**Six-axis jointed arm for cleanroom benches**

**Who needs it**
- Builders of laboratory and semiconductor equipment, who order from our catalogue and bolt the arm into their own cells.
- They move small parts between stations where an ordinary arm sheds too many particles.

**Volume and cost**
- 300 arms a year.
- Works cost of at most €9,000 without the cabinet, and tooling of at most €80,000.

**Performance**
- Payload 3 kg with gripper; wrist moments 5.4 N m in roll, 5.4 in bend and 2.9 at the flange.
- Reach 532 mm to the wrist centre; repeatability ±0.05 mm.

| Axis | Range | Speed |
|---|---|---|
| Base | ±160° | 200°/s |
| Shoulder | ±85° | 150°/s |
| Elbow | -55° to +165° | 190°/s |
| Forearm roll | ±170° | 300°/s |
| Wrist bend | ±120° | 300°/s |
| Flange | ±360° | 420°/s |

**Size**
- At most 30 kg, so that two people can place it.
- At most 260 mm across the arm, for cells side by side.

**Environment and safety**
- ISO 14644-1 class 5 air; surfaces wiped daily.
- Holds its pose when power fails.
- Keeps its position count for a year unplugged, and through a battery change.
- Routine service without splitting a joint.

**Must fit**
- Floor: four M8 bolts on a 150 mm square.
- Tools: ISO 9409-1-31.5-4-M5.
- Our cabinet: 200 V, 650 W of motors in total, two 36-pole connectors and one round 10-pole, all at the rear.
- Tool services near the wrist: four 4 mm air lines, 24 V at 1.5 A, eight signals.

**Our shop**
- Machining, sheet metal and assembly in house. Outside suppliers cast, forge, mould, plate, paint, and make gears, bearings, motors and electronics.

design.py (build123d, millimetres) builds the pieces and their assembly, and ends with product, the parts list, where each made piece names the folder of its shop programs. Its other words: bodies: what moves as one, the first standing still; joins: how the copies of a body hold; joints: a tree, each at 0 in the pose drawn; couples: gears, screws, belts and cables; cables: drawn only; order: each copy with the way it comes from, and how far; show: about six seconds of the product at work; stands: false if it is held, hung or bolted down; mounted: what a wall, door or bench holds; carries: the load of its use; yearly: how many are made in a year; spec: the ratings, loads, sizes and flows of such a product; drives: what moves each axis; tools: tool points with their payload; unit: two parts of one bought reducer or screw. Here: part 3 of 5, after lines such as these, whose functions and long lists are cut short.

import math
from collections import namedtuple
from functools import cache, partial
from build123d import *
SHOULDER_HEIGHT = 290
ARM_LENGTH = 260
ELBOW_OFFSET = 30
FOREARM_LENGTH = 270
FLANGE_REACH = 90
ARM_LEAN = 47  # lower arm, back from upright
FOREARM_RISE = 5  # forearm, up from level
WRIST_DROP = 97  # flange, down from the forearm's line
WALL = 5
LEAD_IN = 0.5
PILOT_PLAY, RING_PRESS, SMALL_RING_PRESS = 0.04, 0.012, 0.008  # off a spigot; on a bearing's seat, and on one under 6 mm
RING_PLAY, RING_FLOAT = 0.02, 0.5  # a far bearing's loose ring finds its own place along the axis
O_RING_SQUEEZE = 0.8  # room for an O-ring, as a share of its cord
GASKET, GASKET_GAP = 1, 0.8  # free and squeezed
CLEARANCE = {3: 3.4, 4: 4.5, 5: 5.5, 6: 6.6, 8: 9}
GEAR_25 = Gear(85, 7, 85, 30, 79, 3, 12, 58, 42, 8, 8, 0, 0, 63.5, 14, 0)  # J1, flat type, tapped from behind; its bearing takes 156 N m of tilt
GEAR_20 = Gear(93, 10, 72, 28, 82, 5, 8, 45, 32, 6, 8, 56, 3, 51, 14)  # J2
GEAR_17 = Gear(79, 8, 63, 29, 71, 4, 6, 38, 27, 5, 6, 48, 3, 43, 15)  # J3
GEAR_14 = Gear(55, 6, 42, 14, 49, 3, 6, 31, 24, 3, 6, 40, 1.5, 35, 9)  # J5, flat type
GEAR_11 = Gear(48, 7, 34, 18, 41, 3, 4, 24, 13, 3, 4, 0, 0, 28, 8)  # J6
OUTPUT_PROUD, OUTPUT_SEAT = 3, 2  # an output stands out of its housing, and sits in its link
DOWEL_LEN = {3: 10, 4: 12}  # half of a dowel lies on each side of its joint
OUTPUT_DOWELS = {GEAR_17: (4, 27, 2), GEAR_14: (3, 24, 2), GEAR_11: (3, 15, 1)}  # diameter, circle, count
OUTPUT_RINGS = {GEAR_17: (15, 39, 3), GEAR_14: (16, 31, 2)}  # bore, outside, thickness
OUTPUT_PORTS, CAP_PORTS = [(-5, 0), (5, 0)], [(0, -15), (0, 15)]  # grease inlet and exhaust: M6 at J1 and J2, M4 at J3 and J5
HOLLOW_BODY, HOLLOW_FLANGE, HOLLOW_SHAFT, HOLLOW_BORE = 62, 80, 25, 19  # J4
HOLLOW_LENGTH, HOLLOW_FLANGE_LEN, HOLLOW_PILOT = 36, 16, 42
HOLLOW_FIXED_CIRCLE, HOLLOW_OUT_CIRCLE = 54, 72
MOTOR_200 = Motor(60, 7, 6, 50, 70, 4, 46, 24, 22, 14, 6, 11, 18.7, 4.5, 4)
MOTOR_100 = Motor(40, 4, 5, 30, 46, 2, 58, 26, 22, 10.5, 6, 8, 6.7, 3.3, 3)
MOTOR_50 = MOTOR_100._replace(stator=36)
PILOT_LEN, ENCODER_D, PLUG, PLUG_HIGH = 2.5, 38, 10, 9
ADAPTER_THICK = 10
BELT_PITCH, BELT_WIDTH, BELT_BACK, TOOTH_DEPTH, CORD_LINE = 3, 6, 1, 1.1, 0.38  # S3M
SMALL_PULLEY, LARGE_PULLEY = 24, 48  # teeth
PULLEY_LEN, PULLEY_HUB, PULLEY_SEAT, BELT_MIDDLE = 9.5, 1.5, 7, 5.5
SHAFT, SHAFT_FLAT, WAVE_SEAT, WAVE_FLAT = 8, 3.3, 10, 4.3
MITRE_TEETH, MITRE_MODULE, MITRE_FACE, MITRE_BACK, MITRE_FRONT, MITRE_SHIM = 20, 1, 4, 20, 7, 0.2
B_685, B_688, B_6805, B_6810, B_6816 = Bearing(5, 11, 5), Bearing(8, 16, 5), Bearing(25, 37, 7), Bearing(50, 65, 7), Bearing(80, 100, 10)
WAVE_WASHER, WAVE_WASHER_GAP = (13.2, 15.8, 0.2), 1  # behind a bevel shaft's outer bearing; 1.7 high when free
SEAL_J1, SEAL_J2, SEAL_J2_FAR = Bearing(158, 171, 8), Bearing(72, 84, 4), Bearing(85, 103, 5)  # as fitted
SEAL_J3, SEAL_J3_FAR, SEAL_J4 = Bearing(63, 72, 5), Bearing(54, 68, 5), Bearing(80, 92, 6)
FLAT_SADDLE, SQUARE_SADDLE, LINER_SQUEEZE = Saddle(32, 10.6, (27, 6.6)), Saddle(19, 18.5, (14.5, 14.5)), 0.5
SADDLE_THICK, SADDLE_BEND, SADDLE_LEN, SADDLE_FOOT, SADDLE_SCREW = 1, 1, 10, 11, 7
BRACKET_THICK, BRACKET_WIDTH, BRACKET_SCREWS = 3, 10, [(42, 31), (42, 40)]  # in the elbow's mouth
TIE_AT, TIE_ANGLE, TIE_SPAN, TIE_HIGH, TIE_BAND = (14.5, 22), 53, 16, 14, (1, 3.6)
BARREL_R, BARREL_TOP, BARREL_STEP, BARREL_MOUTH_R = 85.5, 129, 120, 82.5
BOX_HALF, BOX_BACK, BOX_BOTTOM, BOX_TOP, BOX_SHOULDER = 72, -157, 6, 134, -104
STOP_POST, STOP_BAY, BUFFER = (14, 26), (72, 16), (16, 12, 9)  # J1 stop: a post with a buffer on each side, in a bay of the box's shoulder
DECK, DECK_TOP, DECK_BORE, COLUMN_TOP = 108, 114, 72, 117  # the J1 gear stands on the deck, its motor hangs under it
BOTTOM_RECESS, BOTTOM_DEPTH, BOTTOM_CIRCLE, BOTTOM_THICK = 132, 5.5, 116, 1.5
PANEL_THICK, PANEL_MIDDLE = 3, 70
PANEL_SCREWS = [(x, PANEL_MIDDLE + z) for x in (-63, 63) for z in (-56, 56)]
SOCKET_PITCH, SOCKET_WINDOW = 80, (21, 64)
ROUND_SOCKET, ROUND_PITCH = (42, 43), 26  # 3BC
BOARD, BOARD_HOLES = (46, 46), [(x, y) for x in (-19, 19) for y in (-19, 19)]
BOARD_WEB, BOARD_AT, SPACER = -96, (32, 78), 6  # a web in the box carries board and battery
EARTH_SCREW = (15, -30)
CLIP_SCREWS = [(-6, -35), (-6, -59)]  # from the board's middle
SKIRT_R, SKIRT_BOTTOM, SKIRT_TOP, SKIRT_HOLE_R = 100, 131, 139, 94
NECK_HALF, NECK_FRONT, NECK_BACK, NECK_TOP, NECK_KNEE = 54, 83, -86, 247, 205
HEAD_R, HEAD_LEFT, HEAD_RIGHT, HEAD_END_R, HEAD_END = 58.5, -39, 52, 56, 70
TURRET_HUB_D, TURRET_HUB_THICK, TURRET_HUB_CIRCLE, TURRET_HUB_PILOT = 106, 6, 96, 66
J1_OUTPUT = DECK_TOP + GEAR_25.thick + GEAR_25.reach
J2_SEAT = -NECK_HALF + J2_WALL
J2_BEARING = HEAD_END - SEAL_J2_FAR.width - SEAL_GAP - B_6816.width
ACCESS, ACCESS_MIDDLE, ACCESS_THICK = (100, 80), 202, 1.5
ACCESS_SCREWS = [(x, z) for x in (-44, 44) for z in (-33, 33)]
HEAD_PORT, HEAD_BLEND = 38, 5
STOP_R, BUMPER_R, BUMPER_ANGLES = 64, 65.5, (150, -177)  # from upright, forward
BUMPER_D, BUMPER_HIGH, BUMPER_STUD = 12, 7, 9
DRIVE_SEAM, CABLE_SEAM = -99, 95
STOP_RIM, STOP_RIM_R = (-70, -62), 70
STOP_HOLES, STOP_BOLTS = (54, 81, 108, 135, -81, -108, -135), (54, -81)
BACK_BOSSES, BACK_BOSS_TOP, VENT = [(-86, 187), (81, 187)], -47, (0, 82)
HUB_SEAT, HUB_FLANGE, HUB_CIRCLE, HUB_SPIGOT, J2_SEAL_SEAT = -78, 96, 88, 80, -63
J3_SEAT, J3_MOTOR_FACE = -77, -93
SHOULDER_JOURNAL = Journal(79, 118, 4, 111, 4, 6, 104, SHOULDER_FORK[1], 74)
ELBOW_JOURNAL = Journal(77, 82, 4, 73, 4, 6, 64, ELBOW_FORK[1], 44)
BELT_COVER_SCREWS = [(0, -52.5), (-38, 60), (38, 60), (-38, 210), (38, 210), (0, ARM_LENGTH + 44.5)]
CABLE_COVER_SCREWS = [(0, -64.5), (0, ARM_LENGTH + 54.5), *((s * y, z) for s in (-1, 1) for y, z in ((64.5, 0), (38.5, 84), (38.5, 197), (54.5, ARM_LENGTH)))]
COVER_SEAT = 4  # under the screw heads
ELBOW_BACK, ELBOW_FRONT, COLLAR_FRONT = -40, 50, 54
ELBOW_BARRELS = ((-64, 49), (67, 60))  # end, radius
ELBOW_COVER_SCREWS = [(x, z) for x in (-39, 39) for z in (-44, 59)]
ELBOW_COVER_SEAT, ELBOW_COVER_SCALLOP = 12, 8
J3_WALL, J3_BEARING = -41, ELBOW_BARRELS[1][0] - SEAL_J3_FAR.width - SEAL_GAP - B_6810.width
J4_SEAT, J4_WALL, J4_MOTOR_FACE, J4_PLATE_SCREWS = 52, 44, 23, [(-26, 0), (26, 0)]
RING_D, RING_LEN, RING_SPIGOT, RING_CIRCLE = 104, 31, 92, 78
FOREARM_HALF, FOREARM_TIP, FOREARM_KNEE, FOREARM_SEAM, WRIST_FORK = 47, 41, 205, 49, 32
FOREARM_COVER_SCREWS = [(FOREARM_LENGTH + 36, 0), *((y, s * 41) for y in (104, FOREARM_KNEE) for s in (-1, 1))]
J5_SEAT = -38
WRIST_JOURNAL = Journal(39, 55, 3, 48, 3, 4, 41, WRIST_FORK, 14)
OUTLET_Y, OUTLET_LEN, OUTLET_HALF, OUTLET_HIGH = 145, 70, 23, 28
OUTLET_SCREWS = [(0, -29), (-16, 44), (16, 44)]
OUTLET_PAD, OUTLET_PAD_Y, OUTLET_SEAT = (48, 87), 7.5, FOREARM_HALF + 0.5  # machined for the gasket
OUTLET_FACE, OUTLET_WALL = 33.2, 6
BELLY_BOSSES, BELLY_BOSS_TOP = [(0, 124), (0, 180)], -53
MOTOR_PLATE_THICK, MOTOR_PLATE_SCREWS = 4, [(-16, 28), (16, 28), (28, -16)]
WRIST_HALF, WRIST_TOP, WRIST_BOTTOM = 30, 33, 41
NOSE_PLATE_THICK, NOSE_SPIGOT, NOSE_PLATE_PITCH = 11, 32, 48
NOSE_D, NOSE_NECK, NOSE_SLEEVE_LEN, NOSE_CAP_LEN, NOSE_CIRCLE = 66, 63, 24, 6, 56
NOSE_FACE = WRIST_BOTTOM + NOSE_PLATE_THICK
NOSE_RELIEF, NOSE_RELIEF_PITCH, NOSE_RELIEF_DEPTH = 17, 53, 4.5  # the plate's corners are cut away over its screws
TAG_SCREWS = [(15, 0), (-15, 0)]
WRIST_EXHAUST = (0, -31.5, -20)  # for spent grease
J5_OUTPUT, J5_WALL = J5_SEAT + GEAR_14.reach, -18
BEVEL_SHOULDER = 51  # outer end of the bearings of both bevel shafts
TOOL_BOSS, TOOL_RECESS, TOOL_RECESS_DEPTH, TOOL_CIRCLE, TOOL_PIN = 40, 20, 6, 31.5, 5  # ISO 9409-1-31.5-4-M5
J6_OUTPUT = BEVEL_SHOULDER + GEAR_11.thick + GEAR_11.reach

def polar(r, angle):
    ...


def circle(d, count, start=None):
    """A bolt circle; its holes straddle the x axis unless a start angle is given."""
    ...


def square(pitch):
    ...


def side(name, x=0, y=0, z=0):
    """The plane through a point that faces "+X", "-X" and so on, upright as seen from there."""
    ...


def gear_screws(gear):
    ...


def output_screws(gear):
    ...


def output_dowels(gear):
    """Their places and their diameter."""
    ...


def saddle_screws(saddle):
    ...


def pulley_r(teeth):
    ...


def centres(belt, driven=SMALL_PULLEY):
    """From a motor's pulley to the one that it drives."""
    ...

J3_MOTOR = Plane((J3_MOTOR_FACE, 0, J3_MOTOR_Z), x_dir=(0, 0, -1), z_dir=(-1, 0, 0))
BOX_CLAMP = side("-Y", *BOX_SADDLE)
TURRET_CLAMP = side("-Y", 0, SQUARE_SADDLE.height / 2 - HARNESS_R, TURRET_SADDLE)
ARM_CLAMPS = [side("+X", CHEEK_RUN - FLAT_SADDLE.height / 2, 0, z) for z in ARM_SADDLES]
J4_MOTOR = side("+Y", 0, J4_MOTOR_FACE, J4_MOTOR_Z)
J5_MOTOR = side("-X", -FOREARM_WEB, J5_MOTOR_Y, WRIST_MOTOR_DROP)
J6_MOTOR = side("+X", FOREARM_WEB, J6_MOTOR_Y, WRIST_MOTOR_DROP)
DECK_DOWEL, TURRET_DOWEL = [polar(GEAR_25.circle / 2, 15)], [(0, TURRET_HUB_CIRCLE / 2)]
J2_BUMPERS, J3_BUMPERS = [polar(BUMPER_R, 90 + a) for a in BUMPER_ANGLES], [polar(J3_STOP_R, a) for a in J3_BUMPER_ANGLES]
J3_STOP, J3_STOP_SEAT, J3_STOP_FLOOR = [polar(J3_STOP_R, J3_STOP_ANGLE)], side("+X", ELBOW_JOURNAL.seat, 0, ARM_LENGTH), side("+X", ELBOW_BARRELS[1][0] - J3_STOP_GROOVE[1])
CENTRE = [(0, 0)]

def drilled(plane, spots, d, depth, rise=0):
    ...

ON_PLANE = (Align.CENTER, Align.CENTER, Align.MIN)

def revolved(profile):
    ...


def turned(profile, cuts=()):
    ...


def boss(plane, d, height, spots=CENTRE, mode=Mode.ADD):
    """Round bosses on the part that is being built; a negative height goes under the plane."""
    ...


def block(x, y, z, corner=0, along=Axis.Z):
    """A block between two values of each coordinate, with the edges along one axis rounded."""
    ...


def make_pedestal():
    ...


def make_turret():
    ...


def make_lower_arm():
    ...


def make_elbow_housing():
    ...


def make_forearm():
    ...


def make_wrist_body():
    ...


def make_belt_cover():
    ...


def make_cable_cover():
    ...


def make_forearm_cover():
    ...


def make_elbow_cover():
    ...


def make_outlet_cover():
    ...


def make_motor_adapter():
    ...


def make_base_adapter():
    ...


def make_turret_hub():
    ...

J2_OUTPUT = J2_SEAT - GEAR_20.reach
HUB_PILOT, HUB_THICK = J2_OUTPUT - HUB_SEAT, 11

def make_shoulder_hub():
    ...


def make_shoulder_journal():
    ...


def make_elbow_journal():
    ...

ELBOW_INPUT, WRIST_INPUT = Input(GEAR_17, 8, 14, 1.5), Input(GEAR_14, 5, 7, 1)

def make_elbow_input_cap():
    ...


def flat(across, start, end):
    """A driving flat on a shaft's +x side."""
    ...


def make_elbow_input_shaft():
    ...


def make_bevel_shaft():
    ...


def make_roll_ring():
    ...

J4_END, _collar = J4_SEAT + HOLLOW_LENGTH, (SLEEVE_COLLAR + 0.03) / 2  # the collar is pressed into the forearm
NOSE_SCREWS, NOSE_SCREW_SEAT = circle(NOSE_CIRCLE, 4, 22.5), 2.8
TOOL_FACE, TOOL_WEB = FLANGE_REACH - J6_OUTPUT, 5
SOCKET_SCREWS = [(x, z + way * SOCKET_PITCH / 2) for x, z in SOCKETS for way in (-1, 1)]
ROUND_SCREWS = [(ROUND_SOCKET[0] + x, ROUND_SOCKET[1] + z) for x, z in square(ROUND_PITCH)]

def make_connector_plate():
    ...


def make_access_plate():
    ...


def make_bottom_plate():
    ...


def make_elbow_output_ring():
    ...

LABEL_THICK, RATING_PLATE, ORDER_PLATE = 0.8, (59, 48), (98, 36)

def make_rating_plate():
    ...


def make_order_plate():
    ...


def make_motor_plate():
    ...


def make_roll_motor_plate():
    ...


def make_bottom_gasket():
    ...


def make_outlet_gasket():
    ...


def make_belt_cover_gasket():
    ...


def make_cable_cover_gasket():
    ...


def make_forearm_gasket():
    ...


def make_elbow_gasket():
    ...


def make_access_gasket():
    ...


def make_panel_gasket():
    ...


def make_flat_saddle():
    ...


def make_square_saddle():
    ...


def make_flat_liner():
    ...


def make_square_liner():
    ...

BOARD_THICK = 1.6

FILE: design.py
# ================================================================ bought: fasteners, bearings, seals
HEADS = {"ISO4762": {3: (5.5, 3, 2.5), 4: (7, 4, 3), 5: (8.5, 5, 4), 6: (10, 6, 5), 8: (13, 8, 6)}, "ISO7380": {3: (5.7, 1.65, 2), 4: (7.6, 2.2, 2.5), 5: (9.5, 2.75, 3)},
         "ISO7045": {3: (5.6, 2.4, 2), 4: (8, 3.1, 2.5), 5: (9.5, 3.7, 3)}}  # head diameter, height, key


@cache
def screw(name):
    standard, size = name.split()
    m, length = map(int, size[1:].split("x"))
    tip = [(0, -length), (m / 2, -length, 0.1 * m), (m / 2, 0)]
    if standard == "ISO4026":
        top, key, head = 0, m / 2, [(0, 0)]
    else:
        d, top, key = HEADS[standard][m]
        crown = {"ISO4762": [(1, 0.9), (0.9, 1)], "ISO7380": [(1, 0.15), (0.9, 0.4), (0.7, 0.75), (0.44, 1)], "ISO7045": [(1, 0.45), (0.86, 0.78), (0.6, 1)]}[standard]
        head = [(d / 2, 0), *((r * d / 2, z * top) for r, z in crown), (0, top)]
    with BuildPart() as part:
        add(revolved((*tip, *head)))
        with BuildSketch(Plane.XY.offset(top)):
            if standard == "ISO7045":
                Rectangle(m, 0.25 * m)
                Rectangle(0.25 * m, m)
            else:
                RegularPolygon(key / 2, 6, major_radius=False)
        extrude(amount=-0.55 * (top or m), mode=Mode.SUBTRACT)
    return part.part


def ring(bore, outside, height, start=0):
    return revolved(((bore / 2, start), (outside / 2, start), (outside / 2, start + height), (bore / 2, start + height)))


@cache
def bearing_rings(size):
    """Inner ring, and outer ring with its balls and seals."""
    inside, outside, width = size.bore / 2, size.outside / 2, size.width
    split = inside + 0.32 * (outside - inside)
    gap, land = split + 0.1, outside - 0.3 * (outside - inside)
    outer = [(land, 0), (outside, 0), (outside, width), (land, width), (land, width - 0.3), (gap, width - 0.3), (gap, 0.3), (land, 0.3)]
    return ring(size.bore, 2 * split, width), revolved(tuple(outer))


def thin_nut(m, across, height):
    with BuildPart() as nut:
        with BuildSketch():
            RegularPolygon(across / 2, 6, major_radius=False)
        extrude(amount=height)
        corner = across / math.sqrt(3)
        add(revolved(((m / 2, 0), (corner + 0.1, 0, corner + 0.1 - across / 2), (corner + 0.1, height, corner + 0.1 - across / 2), (m / 2, height))), mode=Mode.INTERSECT)
    return nut.part


def dowel(d):
    return revolved(((0, 0), (d / 2, 0, 0.1 * d), (d / 2, DOWEL_LEN[d], 0.1 * d), (0, DOWEL_LEN[d])))


@cache
def wave_washer():
    """Two crests, drawn a little into what they press on."""
    (bore, outside, thick), high = WAVE_WASHER, WAVE_WASHER_GAP + 0.2
    with BuildPart() as washer:
        with BuildSketch(Plane.XZ):
            with BuildLine():
                for low in (0, thick):
                    ThreePointArc((-outside / 2 - 0.1, low + high - thick), (0, low), (outside / 2 + 0.1, low + high - thick))
                for x in (-outside / 2 - 0.1, outside / 2 + 0.1):
                    Line((x, high - thick), (x, high))
            make_face()
        extrude(amount=outside, both=True)
        add(ring(bore, outside, 3 * high, -high), mode=Mode.INTERSECT)
    return washer.part


def lip_seal(size):
    """Its lip runs in the middle of its width."""
    inside, outside, width, lip = size.bore / 2, size.outside / 2, size.width, size.width / 2
    return revolved(((inside + 0.8, 0), (outside, 0, 0.3), (outside, width, 0.2), (outside - 0.9, width), (outside - 0.9, 1), (inside + 1.6, 1), (inside + 1, lip + 0.6), (inside, lip + 0.25), (inside, lip - 0.25)))


def v_ring(size):
    """As it sits, stretched on its spigot. The lip is bent back 2.5 mm, and drawn a little into the face that it wipes."""
    inside, outside, width = size.bore / 2, size.outside / 2, size.width
    lip = [(inside + 1.6, width - 2.8), (outside - 2.5, width - 0.9), (outside, width - 0.5), (outside, width + 0.5), (outside - 3, width + 0.5), (inside, width - 2)]
    return revolved(((inside, 0), (outside - 1, 0), (outside - 2, width - 3.4), *lip))


def o_ring(bore, cord):
    with BuildPart() as part:
        Torus((bore + cord) / 2, cord / 2)
    return part.part


def d_bore(d, across, start, end):
    """A bore with a driving flat on +x, through the part that is being built."""
    with BuildPart() as tool:
        boss(Plane.XY.offset(start), d, end - start)
        add(block((across + 0.01, d), (-d, d), (start, end)), mode=Mode.SUBTRACT)
    add(tool.part, mode=Mode.SUBTRACT)


# ================================================================ bought: strain-wave gear units; z = 0 is the flange's seat, the output on +z
CUP_WALL, ROLLER, GEAR_THREAD = 0.5, 2, 11


@cache
def circular_spline(gear):
    back, neck, teeth = -gear.thick, gear.reach - gear.block, gear.cup / 2 + 0.1
    pilot = [(teeth, back - gear.pilot_len), ((gear.pilot - PILOT_PLAY) / 2, back - gear.pilot_len, 0.3), ((gear.pilot - PILOT_PLAY) / 2, back)] if gear.pilot else [(teeth, back)]
    body, flange = (gear.body - PILOT_PLAY) / 2, (gear.flange - PILOT_PLAY) / 2
    bore = [(body, neck), (teeth + 1, neck), (teeth + 1, 1), (teeth, 0)]
    if gear.flange == gear.body:
        return turned([*pilot, (body, back, LEAD_IN), *bore], [drilled(side("+Z", z=back + GEAR_THREAD), spots, d, GEAR_THREAD) for spots, d in ((gear_screws(gear), gear.screw), (DECK_DOWEL, 3 + RING_PLAY))])
    return turned([*pilot, (flange, back, 0.3), (flange, 0), (body, 0), *bore], [drilled(side("+Z"), gear_screws(gear), CLEARANCE[gear.screw], gear.thick)])


@cache
def cross_roller_ring(gear):
    bore, low, high = gear.output / 2 + 0.1, gear.reach - gear.block, gear.reach - OUTPUT_PROUD
    middle, body = (low + high) / 2, (gear.body - PILOT_PLAY) / 2
    return turned([(bore, low), (body, low), (body, high, LEAD_IN), (bore, high), (bore, middle + ROLLER), (bore + ROLLER, middle), (bore, middle - ROLLER)])


@cache
def flexspline(gear, nose_bearing=False):
    r, cup, low = (gear.output - PILOT_PLAY) / 2, gear.cup / 2, gear.reach - gear.block
    middle = (low + gear.reach - OUTPUT_PROUD) / 2
    floor = low - 0.2 - CUP_WALL
    seat, deep = (B_685.outside + RING_PLAY) / 2, low + B_685.width + RING_FLOAT
    centre = [(seat, floor), (seat, deep), (0, deep)] if nose_bearing else [(0, floor)]
    profile = [(0, gear.reach), (r, gear.reach, 0.3), (r, middle + ROLLER), (r + ROLLER, middle), (r, middle - ROLLER), (r, low - 0.2), (cup, low - 0.2),
               (cup, 0.5 - gear.thick), (cup - CUP_WALL, 0.5 - gear.thick), (cup - CUP_WALL, floor), *centre]
    face = side("+Z", z=gear.reach)
    if gear in OUTPUT_DOWELS:
        spots, d = output_dowels(gear)
        others = drilled(face, spots, d + RING_PLAY, DOWEL_LEN[d] / 2 + 1)
    else:
        others = drilled(face, OUTPUT_PORTS, 6, gear.block + 1)
    return turned(profile, [drilled(face, output_screws(gear), gear.out_screw, gear.block - 1.5), others])


@cache
def wave_generator(gear, hub, bore, across, start, end):
    cam, back = gear.cup / 2 - CUP_WALL - 0.05, 1 - gear.thick
    with BuildPart() as part:
        boss(Plane.XY.offset(start), hub, end - start)
        add(revolved(((0, back), (cam - 4, back), (cam - 4, back + 1), (cam - 1, back + 1), (cam - 1, back), (cam, back), (cam, -1), (cam - 1, -1), (cam - 1, -2), (cam - 4, -2), (cam - 4, -1), (0, -1))))
        d_bore(bore, across, start, end)
    return part.part


def belt_wave_generator(drive):
    return wave_generator(drive.gear, 12.6, WAVE_SEAT, WAVE_FLAT, B_688.width - drive.shoulder - drive.gear.thick, -1)

MOTOR_BACK = {GEAR_25: DECK - DECK_TOP - GEAR_25.thick - ADAPTER_THICK, GEAR_20: -GEAR_20.thick - ADAPTER_THICK}  # the flanges of the J1 and J2 motors
WAVE_END = MOTOR_200.collar_len + MOTOR_200.shaft_len + 0.3  # from such a flange


def direct_wave_generator(gear):
    return wave_generator(gear, 20, MOTOR_200.shaft, MOTOR_200.flat, MOTOR_BACK[gear] + MOTOR_200.collar_len, MOTOR_BACK[gear] + WAVE_END)


# The hollow unit of J4, with z measured from J3.
J4_FLANGE = J4_END - HOLLOW_FLANGE_LEN
J4_PULLEY = J4_MOTOR_FACE + MOTOR_50.collar_len
J4_NUT = 5


def hollow_circular_spline():
    pilot, body, shaft = (HOLLOW_PILOT - PILOT_PLAY) / 2, HOLLOW_BODY / 2, HOLLOW_SHAFT / 2 + 0.1
    profile = [(shaft, J4_WALL + 1), (pilot, J4_WALL + 1, LEAD_IN), (pilot, J4_SEAT), (body, J4_SEAT), (body, J4_FLANGE - 0.5), (29, J4_FLANGE - 0.5), (29, J4_FLANGE + 3), (31, J4_FLANGE + 5),
               (29, J4_FLANGE + 7), (29, J4_FLANGE + 9), (23, J4_FLANGE + 9), (23, J4_SEAT + 12), (21.6, J4_SEAT + 11), (21.6, J4_SEAT + 2), (shaft, J4_SEAT + 2)]
    return turned(profile, [drilled(side("-Z", z=J4_SEAT), circle(HOLLOW_FIXED_CIRCLE, 8), 3, 10)])


def hollow_flexspline():
    flange, shaft = (HOLLOW_FLANGE - PILOT_PLAY) / 2, HOLLOW_SHAFT / 2 + 0.1
    profile = [(29.1, J4_FLANGE), (flange, J4_FLANGE, LEAD_IN), (flange, J4_END, LEAD_IN), (shaft, J4_END), (shaft, J4_END - 5), (21, J4_END - 5), (21, J4_SEAT + 3), (21.5, J4_SEAT + 3),
               (21.5, J4_FLANGE + 10), (29.1, J4_FLANGE + 10), (29.1, J4_FLANGE + 7), (31.1, J4_FLANGE + 5), (29.1, J4_FLANGE + 3)]
    return turned(profile, [drilled(side("+Z", z=J4_END), circle(HOLLOW_OUT_CIRCLE, 8), CLEARANCE[3], HOLLOW_FLANGE_LEN)])


def hollow_wave_generator():
    bore, shaft, seat = HOLLOW_BORE / 2, HOLLOW_SHAFT / 2, J4_PULLEY + PULLEY_LEN
    profile = [(bore, J4_PULLEY - J4_NUT - 1), (shaft, J4_PULLEY - J4_NUT - 1, LEAD_IN), (shaft, seat), (14, seat), (14, J4_WALL), (shaft, J4_WALL), (shaft, J4_SEAT + 4),
               (20.95, J4_SEAT + 4), (20.95, J4_SEAT + 10), (shaft, J4_SEAT + 10), (shaft, J4_END - 1), (bore, J4_END - 1)]
    return turned(profile, [flat(shaft - 1, J4_PULLEY - J4_NUT - 1, seat)])


# ================================================================ bought: servo motors; z = 0 is the flange, the shaft on +z, the sockets on +y
def socket_at(motor, which):
    """The mouth of the power socket, or the encoder's."""
    if which == "power":
        return side("+Y", 0, motor.frame / 2 + 3, 9 - motor.stator)
    return side("+Y", 0, ENCODER_D / 2 + 4, -motor.stator - motor.brake - motor.encoder / 2)


def plug_nose(which, grip=0):
    """The keys differ, so that a power plug won't go into an encoder."""
    with BuildSketch() as sketch:
        Rectangle(PLUG - 3 + grip, PLUG - 3 + grip)
        with Locations((0 if which == "power" else 2, PLUG / 2 - 1.5)):
            Rectangle(2, 1.4)
    return sketch.sketch


def add_socket(motor, which):
    plane = socket_at(motor, which)
    with Locations(plane.offset(-6)):
        Box(PLUG + 1, PLUG + 1, 6, align=ON_PLANE)
    extrude(plane * plug_nose(which), -3, mode=Mode.SUBTRACT)


@cache
def motor_plug(which):
    with BuildPart() as plug:
        Box(PLUG, PLUG, PLUG_HIGH - 3, align=ON_PLANE)
        extrude(plug_nose(which, 0.04), -3)
    return plug.part


@cache
def motor_stator(motor):
    half, spots = motor.frame / 2, circle(motor.circle, motor.screws, 45)
    with BuildPart() as stator:
        add(block((-half, half), (-half, half), (-motor.stator, 0), motor.corner))
        for x, y in spots:
            add(block(*((v - math.copysign(4.2, v), 2 * v) for v in (x, y)), (-motor.stator, -motor.flange), 4), mode=Mode.SUBTRACT)
        boss(Plane.XY, motor.pilot - PILOT_PLAY, PILOT_LEN)
        add_socket(motor, "power")
        boss(Plane.XY.offset(-motor.flange), 0.55 * motor.frame + 0.6, 2 * motor.flange - motor.stator, mode=Mode.SUBTRACT)
        boss(Plane.XY.offset(PILOT_LEN), motor.collar + 0.1, -motor.stator - PILOT_LEN, mode=Mode.SUBTRACT)
        boss(Plane.XY, CLEARANCE[4], -motor.flange, spots, Mode.SUBTRACT)
    return stator.part


@cache
def motor_rotor(motor):
    """Shaft, magnets, brake disc and code disc."""
    r, brake, code, end = motor.collar / 2, -motor.stator - 6, -motor.stator - motor.brake - 8, motor.collar_len + motor.shaft_len
    magnets, disc, shaft = 0.275 * motor.frame, motor.frame / 2 - 6, motor.shaft / 2 - 0.005
    profile = [(0, code - 1), (13, code - 1), (13, code), (r, code), (r, brake - 2), (disc, brake - 2), (disc, brake), (r, brake), (r, motor.flange + 0.1 - motor.stator),
               (magnets, motor.flange + 0.1 - motor.stator), (magnets, -motor.flange - 0.1), (r, -motor.flange - 0.1), (r, motor.collar_len), (shaft, motor.collar_len), (shaft, end, 0.3), (0, end)]
    return turned(profile, [flat(motor.flat, motor.collar_len, end), drilled(side("+Z", z=end), CENTRE, motor.end_screw, 10)])


@cache
def motor_brake(motor):
    front, back, outside, bore = -motor.stator, -motor.stator - motor.brake, motor.frame / 2 - 2, motor.collar / 2 + 0.5
    return turned([(bore, front), (outside, front), (outside, back, 1), (bore, back), (bore, front - 8.2), (outside - 3, front - 8.2), (outside - 3, front - 5.8), (bore, front - 5.8)])


@cache
def motor_encoder(motor):
    front, outside, bore = -motor.stator - motor.brake, ENCODER_D / 2, motor.collar / 2 + 0.5
    with BuildPart() as encoder:
        add(revolved(((bore, front), (outside, front), (outside, front - motor.encoder, 1.5), (0, front - motor.encoder), (0, front - 11), (15, front - 11), (15, front - 6), (bore, front - 6))))
        add_socket(motor, "encoder")
    return encoder.part


# ================================================================ bought: pulleys, belts, mitre gears
@cache
def pulley(teeth, outer_flange, bore=SHAFT, across=SHAFT_FLAT):
    """One flange, at the hub or at the outer end: a drive has one of each, so its belt goes on without being bent over a flange."""
    r, rim = pulley_r(teeth), 0.8
    with BuildPart() as part:
        with BuildSketch(Plane.XY.offset(PULLEY_HUB)):
            Circle(r)
            with PolarLocations(r - TOOTH_DEPTH + 1, teeth):
                Circle(1, mode=Mode.SUBTRACT)
        extrude(amount=PULLEY_LEN - PULLEY_HUB)
        boss(Plane.XY, bore + 2.5, PULLEY_HUB)
        boss(Plane.XY.offset(PULLEY_LEN - rim if outer_flange else PULLEY_HUB), 2 * r + 3.5, rim)
        d_bore(bore, across, 0, PULLEY_LEN)
        if bore == SHAFT:
            boss(Plane.XY.offset(PULLEY_SEAT), 10, PULLEY_LEN, mode=Mode.SUBTRACT)
    return part.part


@cache
def belt(length, driven=SMALL_PULLEY):
    """From a motor's pulley at the origin to the driven one on +x; the teeth are drawn on the free runs only."""
    near, far, span = pulley_r(SMALL_PULLEY) + 0.02, pulley_r(driven) + 0.02, centres(length, driven)
    lean = math.degrees(math.asin((far - near) / span))
    run = polar(span, lean)[0]
    with BuildPart() as part:
        with BuildSketch(Plane.XY.offset(BELT_MIDDLE - BELT_WIDTH / 2)):
            for grow, mode in ((BELT_BACK, Mode.ADD), (0, Mode.SUBTRACT)):
                (x0, y0), (x1, y1) = polar(near + grow, 90 + lean), polar(far + grow, 90 + lean)
                with BuildLine():
                    ThreePointArc((x0, y0), (-near - grow, 0), (x0, -y0))
                    ThreePointArc((span + x1, y1), (span + far + grow, 0), (span + x1, -y1))
                    for s in (-1, 1):
                        Line((x0, s * y0), (span + x1, s * y1))
                make_face(mode=mode)
            for s in (-1, 1):
                with Locations(Rot(0, 0, s * lean) * Pos(run / 2, s * near)), GridLocations(BELT_PITCH, 0, int(run / BELT_PITCH) - 5, 1):
                    Rectangle(1.6, 1.8)
        extrude(amount=BELT_WIDTH)
    return part.part


@cache
def mitre_gear():
    """Its cone's apex is the origin, its hub on +z."""
    pitch_r = MITRE_TEETH * MITRE_MODULE / 2
    cone = pitch_r * math.sqrt(2)
    flank = [(1.02, -1.6), (0.93, -0.7), (0.73, 0), (0.53, 0.52), (0.31, 1)]  # half width and height over the pitch cone, in modules

    def on_cone(distance, height):
        return distance / cone * (cone + height) / math.sqrt(2), distance / cone * (cone - height) / math.sqrt(2)

    with BuildPart() as tooth:
        for distance in (cone, cone - MITRE_FACE):
            r, z = on_cone(distance, 0)
            share = MITRE_MODULE * distance / cone
            with BuildSketch(Plane((r, 0, z), x_dir=(0, 1, 0), z_dir=(1, 0, 1))):
                Polygon(*((w * share, -h * share) for w, h in flank), *((-w * share, -h * share) for w, h in flank[::-1]), align=None)
        loft(ruled=True)
    toe, heel = on_cone(cone - MITRE_FACE - 0.1, -1.3), on_cone(cone + 0.1, -1.3)
    with BuildPart() as gear:
        add(revolved(((0, MITRE_FRONT), (toe[0] - 0.7, MITRE_FRONT), toe, heel, (7.5, heel[1] + 1.7), (7.5, MITRE_BACK - 1), (5.2, MITRE_BACK - 1), (5.2, MITRE_BACK - MITRE_SHIM), (0, MITRE_BACK - MITRE_SHIM))))
        with PolarLocations(0, MITRE_TEETH):
            add(tooth.part)
        d_bore(SHAFT, SHAFT_FLAT, 0, MITRE_BACK)
    return gear.part


# ================================================================ bought: connectors and fittings; z = 0 is the face that they stand on
SOCKET_HIGH, SOCKET_BACK = 18, -16
FITTING_THREAD, BARB = 9, 5


def socket_housing():
    with BuildPart() as housing:
        with BuildSketch() as flange:
            Polygon((0, 47), (-14.5, 41), (-14.5, -41), (0, -47), (14.5, -41), (14.5, 41), align=None)
            fillet(flange.vertices(), 4)
        extrude(amount=4)
        add(block((-13.5, 13.5), (-35.5, 35.5), (4, SOCKET_HIGH), 3))
        for name in ("+X", "-X"):  # latch studs
            with Locations(side(name, z=11)):
                add(revolved(((0, 0), (2.8, 0), (2.8, 15), (1.8, 15), (1.8, 17), (2.8, 17), (2.8, 18.5, 0.6), (0, 18.5))))
        with Locations(*((x, y, 4) for x in (-7, 7) for y in (-36, 36))):
            Box(4, 3, SOCKET_HIGH - 6, align=ON_PLANE)
        add(block((-11.5, 11.5), (-33, 33), (3, SOCKET_HIGH), 1.5), mode=Mode.SUBTRACT)
        add(block((-9, 9), (-29, 29), (0, 3)), mode=Mode.SUBTRACT)
        boss(Plane.XY, CLEARANCE[3], 4, [(0, -SOCKET_PITCH / 2), (0, SOCKET_PITCH / 2)], Mode.SUBTRACT)
    return housing.part


def socket_insert():
    with BuildPart() as insert:
        add(block((-9, 9), (-29, 29), (SOCKET_BACK, SOCKET_HIGH - 7)))
        with Locations((0, 0, SOCKET_HIGH - 7)), GridLocations(4.5, 4.6, 3, 12):  # blade contacts
            Box(0.8, 2.6, 6, align=ON_PLANE)
    return insert.part


def round_socket():
    with BuildPart() as socket:
        add(block((-16.5, 16.5), (-16.5, 16.5), (0, 3.5), 3))
        add(revolved(((0, -14), (11.5, -14), (11.5, 0), (13.5, 0), (13.5, 26), (11, 26), (11, 12), (0, 12))))
        boss(Plane.XY, CLEARANCE[3], 3.5, square(ROUND_PITCH), Mode.SUBTRACT)
    return socket.part


def socket_cap():
    return revolved(((13.5, 18), (18, 18, 1), (18, 39), (17, 42), (14.5, 44), (0, 44), (0, 26), (13.5, 26)))


@cache
def fitting(m, across, length, mouth, passage, barb=0):
    """A hexagon tube fitting through its plate; the inside tube is pushed over its barb."""
    with BuildPart() as part:
        with BuildSketch():
            RegularPolygon(across / 2, 6, major_radius=False, rotation=90)
        extrude(amount=0.6 * length)
        boss(Plane.XY, across - 1.5, length)
        boss(Plane.XY, m, -FITTING_THREAD)
        if barb:
            add(revolved(((0, 0), (1.3, 0), (1.3, 2.5 - FITTING_THREAD - barb), (1.6, 2.5 - FITTING_THREAD - barb), (1.2, -FITTING_THREAD - barb), (0, -FITTING_THREAD - barb))))
        boss(Plane.XY.offset(length), mouth, -0.4 * length, mode=Mode.SUBTRACT)
        boss(Plane.XY.offset(length), passage, -length - FITTING_THREAD - barb, mode=Mode.SUBTRACT)
    return part.part


def tool_socket():
    return revolved(((0, -9), (6, -9), (6, 0), (7.5, 0), (7.5, 4, 0.5), (4.5, 4), (4.5, -2), (0, -2)))


def eyebolt():
    with BuildPart() as eye:
        add(revolved(((0, -9), (3, -9, 0.5), (3, 0), (6, 0), (6, 1.5), (3.5, 4.5), (0, 4.5))))
        with Locations((0, 0, 16)):
            Torus(12.3, 2.3, rotation=(90, 0, 0))
    return eye.part


def bumper():
    with BuildPart() as pin:
        add(revolved(((0, -BUMPER_STUD), (4, -BUMPER_STUD, 0.6), (4, 0), (BUMPER_D / 2, 0), (BUMPER_D / 2, BUMPER_HIGH, 0.5), (0, BUMPER_HIGH))))
        with BuildSketch(Plane.XY.offset(BUMPER_HIGH)):
            RegularPolygon(2, 6, major_radius=False)
        extrude(amount=-3, mode=Mode.SUBTRACT)
    return pin.part


def stop_buffer():
    return block(*((-size / 2, size / 2) for size in BUFFER[:2]), (0, BUFFER[2]), 1)


def shaft_nut():
    with BuildPart() as nut:
        add(ring(HOLLOW_SHAFT, 32, J4_NUT))
        with PolarLocations(16, 4):
            Box(3, 4, J4_NUT, align=ON_PLANE, mode=Mode.SUBTRACT)
    return nut.part


PLATE_WASHER, EARTH_WASHER, EARTH_LUG = (4.3, 9, 0.8), (4.3, 8, 0.5), (4.3, 8, 0.8)


def earth_lug():
    with BuildPart() as lug:
        add(ring(*EARTH_LUG))
        add(block((-8, -3), (-2, 2), (0, EARTH_LUG[2])))
        add(block((-12, -6), (-2, 2), (0, 3.5), 1, Axis.X))
    return lug.part


def cable_tie():
    """Through the bracket's slots and over the bundle; z = 0 is the bracket's underside."""
    (thick, width), high = TIE_BAND, BRACKET_THICK + TIE_HIGH
    with BuildPart() as tie:
        for grow, mode in ((thick, Mode.ADD), (0, Mode.SUBTRACT)):
            add(block((-TIE_SPAN / 2 - grow, TIE_SPAN / 2 + grow), (-width / 2, width / 2), (-grow, high + grow), 0.8 + grow, Axis.Y), mode=mode)
        add(block((TIE_SPAN / 2 + 0.5, TIE_SPAN / 2 + 4.5), (-3, 3), (high - 7, high - 2)))
    return tie.part


def vent_plug():
    return revolved(((0, -WALL), (3, -WALL, 0.5), (3, 0, 0.3), (1.5, 0), (1.5, -1.5), (0, -1.5)))


def spacer():
    with BuildPart() as part:
        with BuildSketch():
            RegularPolygon(2.75, 6, major_radius=False)
        extrude(amount=SPACER)
        boss(Plane.XY, 3, -WALL)
        boss(Plane.XY.offset(SPACER), 3, 1 - SPACER, mode=Mode.SUBTRACT)
    return part.part


CELL_D, CELL_LEN, CELL_AXIS = 14.3, 50, 9


def cell():
    return revolved(((0, -CELL_LEN / 2), (CELL_D / 2, -CELL_LEN / 2, 0.4), (CELL_D / 2, CELL_LEN / 2 - 1.2, 0.4), (2.5, CELL_LEN / 2 - 1.2), (2.5, CELL_LEN / 2), (0, CELL_LEN / 2)))


def cell_clip():
    """An open cradle under the cell, which lies along x."""
    with BuildPart() as clip:
        add(block((-8, 8), (-16, 16), (0, 2), 2))
        with BuildSketch(Plane.YZ):
            with Locations((0, CELL_AXIS)):
                Circle(CELL_D / 2 + 1.2)
            with Locations((0, CELL_AXIS + 6.6)):
                Rectangle(20, 8, mode=Mode.SUBTRACT)
        extrude(amount=8, both=True)
        boss(side("+X", -8, 0, CELL_AXIS), CELL_D, 16, mode=Mode.SUBTRACT)
        boss(Plane.XY, CLEARANCE[3], 2, [(0, -12), (0, 12)], Mode.SUBTRACT)
    return clip.part


# ================================================================ where everything sits
def at(frame, plane, spots=CENTRE, lift=0):
    """Places on a plane of a link."""
    return [frame * plane.offset(lift).location * Pos(*spot) for spot in spots]


def one(frame, plane, lift=0):
    return at(frame, plane, lift=lift)[0]


def along(place, z):
    return place * Pos(0, 0, z)


FLIP = Rot(180, 0, 0)
BASE = Location()
ARM = Pos(0, 0, SHOULDER_HEIGHT) * Rot(ARM_LEAN, 0, 0)
ELBOW = Pos((ARM * Pos(0, 0, ARM_LENGTH)).position) * Rot(FOREARM_RISE, 0, 0)
FOREARM = ELBOW * Pos(0, 0, ELBOW_OFFSET)
WRIST = FOREARM * Pos(0, FOREARM_LENGTH, 0) * Rot(90 - WRIST_DROP, 0, 0)
NOSE = one(WRIST, side("-Z"))
ROLL = one(FOREARM, side("+Y"))

# gear units, by the output sides of their flanges
G1, G2 = Pos(0, 0, DECK_TOP + GEAR_25.thick), one(BASE, side("-X", J2_SEAT, 0, SHOULDER_HEIGHT)) * Rot(0, 0, -90)
G3, G5 = one(ARM, side("+X", J3_SEAT, 0, ARM_LENGTH)), one(FOREARM, side("+X", J5_SEAT, FOREARM_LENGTH))
G6 = along(NOSE, BEVEL_SHOULDER + GEAR_11.thick)
# input shafts, by the input faces of their gears, and the shaft across the wrist
IN3, IN5 = along(G3, -GEAR_17.thick) * FLIP, along(G5, -GEAR_14.thick) * FLIP
CROSS = one(WRIST, side("+X"))
MESH = NOSE * Rot(0, 0, 180 / MITRE_TEETH)  # a gap faces the cross shaft's tooth
# motors, by their flanges
M1, M2 = along(G1, MOTOR_BACK[GEAR_25]) * Rot(0, 0, 180), along(G2, MOTOR_BACK[GEAR_20])
M3, M4, M5, M6 = one(ARM, J3_MOTOR), one(ELBOW, J4_MOTOR), one(FOREARM, J5_MOTOR), one(FOREARM, J6_MOTOR)
MOTORS = [(M1, MOTOR_200), (M2, MOTOR_200), (M3, MOTOR_100), (M4, MOTOR_50), (M5, MOTOR_50), (M6, MOTOR_50)]
P3, P4, P5, P6 = (along(m, MOTOR_50.collar_len) for m in (M3, M4, M5, M6))
DRIVEN_PULLEYS = [along(IN3, ELBOW_INPUT.shoulder), along(IN5, WRIST_INPUT.shoulder), along(CROSS, BEVEL_SHOULDER)]
# shaft ends with a washer and an end screw: the motors' pulleys, the driven ones, both mitre gears and the J6 wave generator
SHAFT_ENDS = [*(along(p, PULLEY_SEAT) for p in (P3, P4, P5, P6, *DRIVEN_PULLEYS)), along(CROSS, MITRE_FRONT) * FLIP, along(MESH, MITRE_FRONT) * FLIP, along(NOSE, BEVEL_SHOULDER + PULLEY_SEAT)]
SMALL_WASHER, LARGE_WASHER = (3.2, 9, 0.8), (4.3, 15, 1.2)
M5_WASHER = (5.3, 10, 1)
SEATS_688 = [along(IN3, ELBOW_INPUT.shoulder - B_688.width), along(IN5, WRIST_INPUT.shoulder - B_688.width),
             *(along(axis, z) for axis in (CROSS, NOSE) for z in (MITRE_BACK, BEVEL_SHOULDER - B_688.width))]
SEATS_685 = [along(G3, GEAR_17.reach - GEAR_17.block), along(G5, GEAR_14.reach - GEAR_14.block)]
J2_AXIS, J3_AXIS, J5_AXIS = one(ARM, side("+X")), one(ARM, side("+X", 0, 0, ARM_LENGTH)), one(FOREARM, side("+X", 0, FOREARM_LENGTH))
J1_HUB, HUB = Pos(0, 0, J1_OUTPUT), one(ARM, side("-X", J2_OUTPUT))
J3_RING, J5_RING = one(ELBOW, side("+X", J3_WALL)), along(CROSS, J5_WALL)
JOURNALS = [along(axis, journal.seat) for axis, journal in ((J2_AXIS, SHOULDER_JOURNAL), (J3_AXIS, ELBOW_JOURNAL), (J5_AXIS, WRIST_JOURNAL))]
# covers and plates, by their joint faces
PANEL = one(BASE, side("-Y", 0, BOX_BACK), GASKET_GAP)
PANEL_FACE = along(PANEL, PANEL_THICK)
HATCH = one(BASE, side("-Y", 0, NECK_BACK, ACCESS_MIDDLE), GASKET_GAP)
BOTTOM = one(BASE, side("-Z", z=BOTTOM_DEPTH), GASKET_GAP)
BELT_SIDE, CABLE_SIDE = one(ARM, side("-X", DRIVE_SEAM), GASKET_GAP), one(ARM, side("+X", CABLE_SEAM), GASKET_GAP)
ELBOW_REAR = one(ELBOW, side("-Y", 0, ELBOW_BACK), GASKET_GAP)
FOREARM_SIDES = [one(FOREARM, side("-X", -FOREARM_SEAM), GASKET_GAP) * Rot(0, 0, 180), one(FOREARM, side("+X", FOREARM_SEAM), GASKET_GAP)]
OUTLET = FOREARM * Pos(0, OUTLET_Y, OUTLET_SEAT + GASKET_GAP)
OUTLET_FRONT = side("+Y", 0, OUTLET_FACE)
WEB = one(BASE, side("-Y", BOARD_AT[0], BOARD_WEB, BOARD_AT[1]))
CLIP = WEB * Pos((Vector(CLIP_SCREWS[0]) + Vector(CLIP_SCREWS[1])) / 2)
TAG_FACE = one(NOSE, side("+Y", 0, WRIST_HALF, NOSE_FACE - NOSE_PLATE_THICK / 2))
BRACKET = one(ELBOW, side("-Y", 0, ELBOW_BACK))
CLAMPS = [one(BASE, BOX_CLAMP), one(BASE, TURRET_CLAMP), *(one(ARM, clamp) for clamp in ARM_CLAMPS)]
J1_STOP, STOP_COLLAR = Pos(0, SKIRT_HOLE_R, SKIRT_BOTTOM) * FLIP, (6.4, 10, 3)  # the collar brings the head down to the buffers' full height
EARTH = WEB * Pos(*EARTH_SCREW)
GASKET_AT = -(GASKET + GASKET_GAP) / 2


def on(place, spots, z=0):
    return [place * Pos(x, y, z) for x, y in spots]


def under(place, spots, z=0):
    """Screws that go in toward the place's +z."""
    return [p * FLIP for p in on(place, spots, z)]


def liner(clamp, size):
    return clamp * Pos(0, SADDLE_LEN / 2, size.height / 2) * Rot(90, 0, 0)


def dowels(face, spots, d):
    return [place * dowel(d) for place in on(face, spots, -DOWEL_LEN[d] / 2)]


def sealed(face, bore, cord):
    """An O-ring that is squeezed on to a face."""
    return along(face, O_RING_SQUEEZE * cord / 2) * o_ring(bore, cord)


def motor_screws(place, motor):
    return under(place, circle(motor.circle, motor.screws, 45), -motor.flange)


def journal_screws(place, journal):
    return on(place, circle(journal.circle, journal.screws, 0), journal.thick)


# The seats of the washers that clamp the motor plates in their slots, by axis.
PLATE_SEATS = {3: on(M3, MOTOR_PLATE_SCREWS, MOTOR_PLATE_THICK), 4: under(M4, J4_PLATE_SCREWS), 5: on(M5, MOTOR_PLATE_SCREWS, MOTOR_PLATE_THICK), 6: on(M6, MOTOR_PLATE_SCREWS, MOTOR_PLATE_THICK)}


def plate_screws(axis):
    return [along(seat, PLATE_WASHER[2]) for seat in PLATE_SEATS[axis]]


# Each set of screws: its size, the body that it moves with, and where its heads bear.
# All but the earth screw are set with medium thread lock, which also seals the holes that go through a wall.
SCREWS = {
    "J1 motor": ("ISO4762 M4x12", "pedestal", motor_screws(M1, MOTOR_200)),
    "J2 motor": ("ISO4762 M4x14", "turret", motor_screws(M2, MOTOR_200)),
    "J1 wave": ("ISO4762 M4x10", "J1 rotor", [along(M1, WAVE_END + LARGE_WASHER[2])]),
    "J2 wave": ("ISO4762 M4x10", "J2 rotor", [along(M2, WAVE_END + LARGE_WASHER[2])]),
    "J1 gear": ("ISO4762 M3x25", "pedestal", under(M1, gear_screws(GEAR_25))),
    "J2 gear": ("ISO4762 M5x30", "turret", under(M2, gear_screws(GEAR_20))),
    "J1 output": ("ISO4762 M8x16", "turret", on(J1_HUB, output_screws(GEAR_25), TURRET_HUB_THICK)),
    "turret hub": ("ISO4762 M5x16", "turret", under(J1_HUB, circle(TURRET_HUB_CIRCLE, 8), -OUTPUT_SEAT)),
    "J2 output": ("ISO4762 M6x20", "lower arm", on(HUB, output_screws(GEAR_20), HUB_THICK)),
    "hub": ("ISO4762 M4x12", "lower arm", on(HUB, circle(HUB_CIRCLE, 8), HUB_THICK)),
    "J2 journal": ("ISO4762 M4x10", "lower arm", journal_screws(JOURNALS[0], SHOULDER_JOURNAL)),
    "J3 journal": ("ISO4762 M4x12", "lower arm", journal_screws(JOURNALS[1], ELBOW_JOURNAL)),
    "J5 journal": ("ISO4762 M3x10", "forearm", journal_screws(JOURNALS[2], WRIST_JOURNAL)),
    "J3 gear": ("ISO4762 M4x25", "lower arm", on(IN3, gear_screws(GEAR_17), ELBOW_INPUT.cap)),
    "J3 output": ("ISO4762 M5x20", "elbow", on(J3_RING, output_screws(GEAR_17), OUTPUT_RINGS[GEAR_17][2])),
    "J4 gear": ("ISO4762 M3x16", "elbow", under(ROLL, circle(HOLLOW_FIXED_CIRCLE, 8), J4_WALL)),
    "J4 output": ("ISO4762 M3x25", "forearm", under(ROLL, circle(HOLLOW_OUT_CIRCLE, 8), J4_FLANGE)),
    "roll ring": ("ISO4762 M4x16", "elbow", under(ROLL, circle(RING_CIRCLE, 4), J4_WALL)),
    "J5 gear": ("ISO4762 M3x16", "forearm", on(IN5, gear_screws(GEAR_14), WRIST_INPUT.cap)),
    "J5 output": ("ISO4762 M3x14", "wrist", on(J5_RING, output_screws(GEAR_14), OUTPUT_RINGS[GEAR_14][2])),
    "J6 gear": ("ISO4762 M3x16", "wrist", on(G6, gear_screws(GEAR_11))),
    "J6 output": ("ISO4762 M3x10", "flange", on(NOSE, output_screws(GEAR_11), J6_OUTPUT + TOOL_WEB)),
    "nose plate": ("ISO4762 M4x14", "wrist", on(NOSE, square(NOSE_PLATE_PITCH), NOSE_FACE - NOSE_RELIEF_DEPTH)),
    "nose": ("ISO4762 M3x35", "wrist", on(NOSE, NOSE_SCREWS, NOSE_FACE + NOSE_SLEEVE_LEN + NOSE_SCREW_SEAT)),
    "tool": ("ISO4762 M5x8", "flange", on(NOSE, circle(TOOL_CIRCLE, 4), FLANGE_REACH + M5_WASHER[2])),
    "tag washer": ("ISO7045 M3x6", "wrist", on(TAG_FACE, TAG_SCREWS[:1], BOTTOM_THICK)),
    "tag": ("ISO7045 M3x8", "wrist", on(TAG_FACE, TAG_SCREWS[1:], 2 * BOTTOM_THICK)),
    "J3 motor": ("ISO4762 M4x10", "lower arm", motor_screws(M3, MOTOR_100)),
    "J4 motor": ("ISO4762 M4x10", "elbow", motor_screws(M4, MOTOR_50)),
    "J5 motor": ("ISO4762 M4x10", "forearm", motor_screws(M5, MOTOR_50)),
    "J6 motor": ("ISO4762 M4x10", "forearm", motor_screws(M6, MOTOR_50)),
    "J3 plate": ("ISO7380 M4x10", "lower arm", plate_screws(3)),
    "J4 plate": ("ISO7380 M4x12", "elbow", plate_screws(4)),
    "J5 plate": ("ISO7380 M4x10", "forearm", plate_screws(5)),
    "J6 plate": ("ISO7380 M4x10", "forearm", plate_screws(6)),
    **{f"end {k + 1}": ("ISO7380 M3x6", body, [along(SHAFT_ENDS[k], SMALL_WASHER[2])]) for k, body in enumerate(
        ["J3 rotor", "J4 rotor", "J5 rotor", "J6 rotor", "J3 input", "J5 input", "cross shaft", "cross shaft", "J6 input", "J6 input"])},
    "J1 stop": ("ISO4762 M6x12", "turret", [along(J1_STOP, STOP_COLLAR[2])]),
    "J2 stop": ("ISO4762 M6x8", "lower arm", at(ARM, side("+X", STOP_RIM[1]), [polar(STOP_R, 90 - a) for a in STOP_BOLTS])),
    "J3 stop": ("ISO4762 M8x16", "lower arm", at(ARM, J3_STOP_SEAT, J3_STOP)),
    "J1 grease": ("ISO4026 M6x6", "turret", on(J1_HUB, OUTPUT_PORTS)),
    "J2 grease": ("ISO4026 M6x6", "lower arm", on(HUB, OUTPUT_PORTS)),
    "J3 grease": ("ISO4026 M4x4", "lower arm", on(IN3, CAP_PORTS, ELBOW_INPUT.cap + 1)),
    "J5 grease": ("ISO4026 M4x4", "forearm", on(IN5, CAP_PORTS, WRIST_INPUT.cap + 1.5)),
    "wrist exhaust": ("ISO4026 M4x4", "wrist", at(WRIST, side("-Y", *WRIST_EXHAUST), lift=-0.5)),
    "bottom": ("ISO7380 M4x8", "pedestal", on(BOTTOM, circle(BOTTOM_CIRCLE, 4), BOTTOM_THICK)),
    "panel": ("ISO7045 M4x12", "pedestal", on(PANEL_FACE, PANEL_SCREWS)),
    "socket": ("ISO7045 M3x8", "pedestal", on(PANEL_FACE, SOCKET_SCREWS, 4)),
    "round socket": ("ISO7045 M3x8", "pedestal", on(PANEL_FACE, ROUND_SCREWS, 3.5)),
    "board": ("ISO7045 M3x6", "pedestal", on(WEB, BOARD_HOLES, SPACER + BOARD_THICK)),
    "clip": ("ISO7045 M3x8", "pedestal", on(WEB, CLIP_SCREWS, 2)),
    "earth": ("ISO7045 M4x8", "pedestal", [along(EARTH, EARTH_WASHER[2] + EARTH_LUG[2])]),
    "box clamp": ("ISO4762 M3x6", "pedestal", at(BASE, BOX_CLAMP, saddle_screws(SQUARE_SADDLE), SADDLE_THICK)),
    "turret clamp": ("ISO4762 M3x6", "turret", at(BASE, TURRET_CLAMP, saddle_screws(SQUARE_SADDLE), SADDLE_THICK)),
    "arm clamps": ("ISO4762 M3x6", "lower arm", [place for clamp in ARM_CLAMPS for place in at(ARM, clamp, saddle_screws(FLAT_SADDLE), SADDLE_THICK)]),
    "bracket": ("ISO4762 M3x8", "elbow", on(BRACKET, BRACKET_SCREWS, BRACKET_THICK)),
    "hatch": ("ISO7045 M4x10", "turret", on(HATCH, ACCESS_SCREWS, ACCESS_THICK)),
    "head plug": ("ISO4026 M8x10", "turret", [Pos(HEAD_PORT, 0, SHOULDER_HEIGHT + HEAD_R + 1)]),
    "belt cover": ("ISO4762 M4x12", "lower arm", on(BELT_SIDE, BELT_COVER_SCREWS, COVER_SEAT)),
    "cable cover": ("ISO4762 M4x12", "lower arm", on(CABLE_SIDE, CABLE_COVER_SCREWS, COVER_SEAT - 1)),
    "arm boss": ("ISO7045 M5x8", "lower arm", at(ARM, side("-Y", 0, BACK_BOSS_TOP), BACK_BOSSES)),
    "elbow cover": ("ISO4762 M5x25", "elbow", on(ELBOW_REAR, ELBOW_COVER_SCREWS, ELBOW_COVER_SEAT + M5_WASHER[2])),
    "left cover": ("ISO4762 M4x12", "forearm", on(FOREARM_SIDES[0], FOREARM_COVER_SCREWS, COVER_SEAT)),
    "right cover": ("ISO4762 M4x12", "forearm", on(FOREARM_SIDES[1], FOREARM_COVER_SCREWS, COVER_SEAT)),
    "outlet back": ("ISO4762 M4x16", "forearm", on(OUTLET, OUTLET_SCREWS[:1], COVER_SEAT + 6)),
    "outlet front": ("ISO4762 M4x10", "forearm", on(OUTLET, OUTLET_SCREWS[1:], COVER_SEAT)),

    "belly": ("ISO7380 M5x8", "forearm", at(FOREARM, side("-Z", z=BELLY_BOSS_TOP), BELLY_BOSSES)),
    "wrist port": ("ISO7045 M4x8", "wrist", [along(WRIST, WRIST_TOP + 3)]),
}


def screws(size):
    return [place * screw(size) for kind, _, places in SCREWS.values() if kind == size for place in places]


if __name__ == "__main__":
    motor_plate, forearm_cover, forearm_gasket, bevel_shaft = make_motor_plate(), make_forearm_cover(), make_forearm_gasket(), make_bevel_shaft()
    housing, insert, eye, post, strap, square_strap = socket_housing(), socket_insert(), eyebolt(), spacer(), make_flat_saddle(), make_square_saddle()
    flat_liner, square_liner, stop_pin, buffer = make_flat_liner(), make_square_liner(), bumper(), stop_buffer()
    assembly = Compound(children=[
        # castings and covers
        BASE * make_pedestal(),  # Pedestal-1
        BASE * make_turret(),  # Turret-1
        ARM * make_lower_arm(),  # Lower arm-1
        ELBOW * make_elbow_housing(),  # Elbow housing-1
        FOREARM * make_forearm(),  # Forearm-1
        WRIST * make_wrist_body(),  # Wrist body-1
        BELT_SIDE * make_belt_cover(),  # Belt cover-1
        CABLE_SIDE * make_cable_cover(),  # Cable cover-1
        ELBOW_REAR * make_elbow_cover(),  # Elbow cover-1
        *[place * forearm_cover for place in FOREARM_SIDES],  # Forearm cover
        OUTLET * make_outlet_cover(),  # Outlet cover-1
        PANEL * make_connector_plate(),  # Connector plate-1
        HATCH * make_access_plate(),  # Access plate-1
        BOTTOM * make_bottom_plate(),  # Bottom plate-1
        HATCH * Pos(0, (RATING_PLATE[1] - ACCESS[1]) / 2, ACCESS_THICK) * make_rating_plate(),  # Rating plate-1
        Pos(0, (BOX_BACK + BOX_SHOULDER) / 2 + 1, BOX_TOP) * make_order_plate(),  # Order plate-1
        along(BELT_SIDE, GASKET_AT) * make_belt_cover_gasket(),  # Belt cover gasket-1
        along(CABLE_SIDE, GASKET_AT) * make_cable_cover_gasket(),  # Cable cover gasket-1
        along(ELBOW_REAR, GASKET_AT) * make_elbow_gasket(),  # Elbow gasket-1
        *[along(place, GASKET_AT) * forearm_gasket for place in FOREARM_SIDES],  # Forearm gasket
        along(HATCH, GASKET_AT) * make_access_gasket(),  # Access gasket-1
        along(PANEL, GASKET_AT) * make_panel_gasket(),  # Panel gasket-1
        along(BOTTOM, GASKET_AT) * make_bottom_gasket(),  # Bottom gasket-1
        along(OUTLET, GASKET_AT) * make_outlet_gasket(),  # Outlet gasket-1
        # motors
        *[place * motor_stator(MOTOR_200) for place in (M1, M2)],  # Stator 200 W
        *[place * motor_rotor(MOTOR_200) for place in (M1, M2)],  # Rotor 200 W
        *[place * motor_brake(MOTOR_200) for place in (M1, M2)],  # Brake 200 W
        *[place * motor_encoder(MOTOR_200) for place in (M1, M2)],  # Encoder 200 W
        M3 * motor_stator(MOTOR_100),  # Stator 100 W-1
        M3 * motor_rotor(MOTOR_100),  # Rotor 100 W-1
        M3 * motor_brake(MOTOR_100),  # Brake 100 W-1
        M3 * motor_encoder(MOTOR_100),  # Encoder 100 W-1
        *[place * motor_stator(MOTOR_50) for place in (M4, M5, M6)],  # Stator 50 W
        *[place * motor_rotor(MOTOR_50) for place in (M4, M5, M6)],  # Rotor 50 W
        *[place * motor_brake(MOTOR_50) for place in (M4, M5, M6)],  # Brake 50 W
        *[place * motor_encoder(MOTOR_50) for place in (M4, M5, M6)],  # Encoder 50 W
        *[one(place, socket_at(motor, "power")) * motor_plug("power") for place, motor in MOTORS],  # Power plug
        *[one(place, socket_at(motor, "encoder")) * motor_plug("encoder") for place, motor in MOTORS],  # Encoder plug
        M1 * make_base_adapter(),  # Base adapter-1
        M2 * make_motor_adapter(),  # Motor adapter-1
        *[place * motor_plate for place in (M3, M5, M6)],  # Motor plate
        M4 * make_roll_motor_plate(),  # Roll motor plate-1
        *[seat * ring(*PLATE_WASHER) for seats in PLATE_SEATS.values() for seat in seats],  # Plate washer
        # J1 and J2
        G1 * circular_spline(GEAR_25),  # Circular spline 25-1
        G1 * cross_roller_ring(GEAR_25),  # Cross roller 25-1
        G1 * flexspline(GEAR_25),  # Flexspline 25-1
        G1 * Rot(0, 0, 180) * direct_wave_generator(GEAR_25),  # Wave generator 25-1
        G2 * circular_spline(GEAR_20),  # Circular spline 20-1
        G2 * cross_roller_ring(GEAR_20),  # Cross roller 20-1
        along(HUB, -GEAR_20.reach) * flexspline(GEAR_20),  # Flexspline 20-1
        G2 * direct_wave_generator(GEAR_20),  # Wave generator 20-1
        *[along(place, WAVE_END) * ring(*LARGE_WASHER) for place in (M1, M2)],  # Retaining washer
        J1_HUB * make_turret_hub(),  # Turret hub-1
        Pos(0, 0, SKIRT_BOTTOM - SEAL_J1.width) * v_ring(SEAL_J1),  # Skirt seal-1
        *[Pos(s * (STOP_POST[0] + BUFFER[0]) / 2, -SKIRT_HOLE_R, BARREL_STEP) * buffer for s in (-1, 1)],  # Stop buffer
        J1_STOP * ring(*STOP_COLLAR),  # Stop collar-1
        HUB * make_shoulder_hub(),  # Shoulder hub-1
        along(J2_AXIS, J2_SEAL_SEAT + SEAL_J2.width) * FLIP * lip_seal(SEAL_J2),  # Shoulder gear seal-1
        JOURNALS[0] * make_shoulder_journal(),  # Shoulder journal-1
        along(J2_AXIS, J2_BEARING) * bearing_rings(B_6816)[0],  # Bearing 6816 inner-1
        along(J2_AXIS, J2_BEARING) * bearing_rings(B_6816)[1],  # Bearing 6816 outer-1
        along(J2_AXIS, HEAD_END) * FLIP * lip_seal(SEAL_J2_FAR),  # Shoulder journal seal-1
        *[place * stop_pin for place in at(BASE, side("-X", -NECK_HALF, 0, SHOULDER_HEIGHT), J2_BUMPERS) + at(ELBOW, J3_STOP_FLOOR, J3_BUMPERS)],  # Bumper
        # J3
        G3 * circular_spline(GEAR_17),  # Circular spline 17-1
        G3 * cross_roller_ring(GEAR_17),  # Cross roller 17-1
        one(ELBOW, side("+X", J3_SEAT)) * flexspline(GEAR_17, True),  # Flexspline 17-1
        G3 * belt_wave_generator(ELBOW_INPUT),  # Wave generator 17-1
        IN3 * make_elbow_input_cap(),  # Elbow input cap-1
        IN3 * make_elbow_input_shaft(),  # Elbow input shaft-1
        J3_RING * make_elbow_output_ring(),  # Elbow output ring-1
        along(J3_AXIS, ELBOW_BARRELS[0][0]) * lip_seal(SEAL_J3),  # Elbow gear seal-1
        JOURNALS[1] * make_elbow_journal(),  # Elbow journal-1
        along(J3_AXIS, J3_BEARING) * bearing_rings(B_6810)[0],  # Bearing 6810 inner-1
        along(J3_AXIS, J3_BEARING) * bearing_rings(B_6810)[1],  # Bearing 6810 outer-1
        along(J3_AXIS, ELBOW_BARRELS[1][0]) * FLIP * lip_seal(SEAL_J3_FAR),  # Elbow journal seal-1
        # J4
        ROLL * hollow_circular_spline(),  # Hollow circular spline-1
        ROLL * hollow_flexspline(),  # Hollow flexspline-1
        ROLL * hollow_wave_generator(),  # Hollow wave generator-1
        along(ROLL, COLLAR_FRONT) * make_roll_ring(),  # Roll ring-1
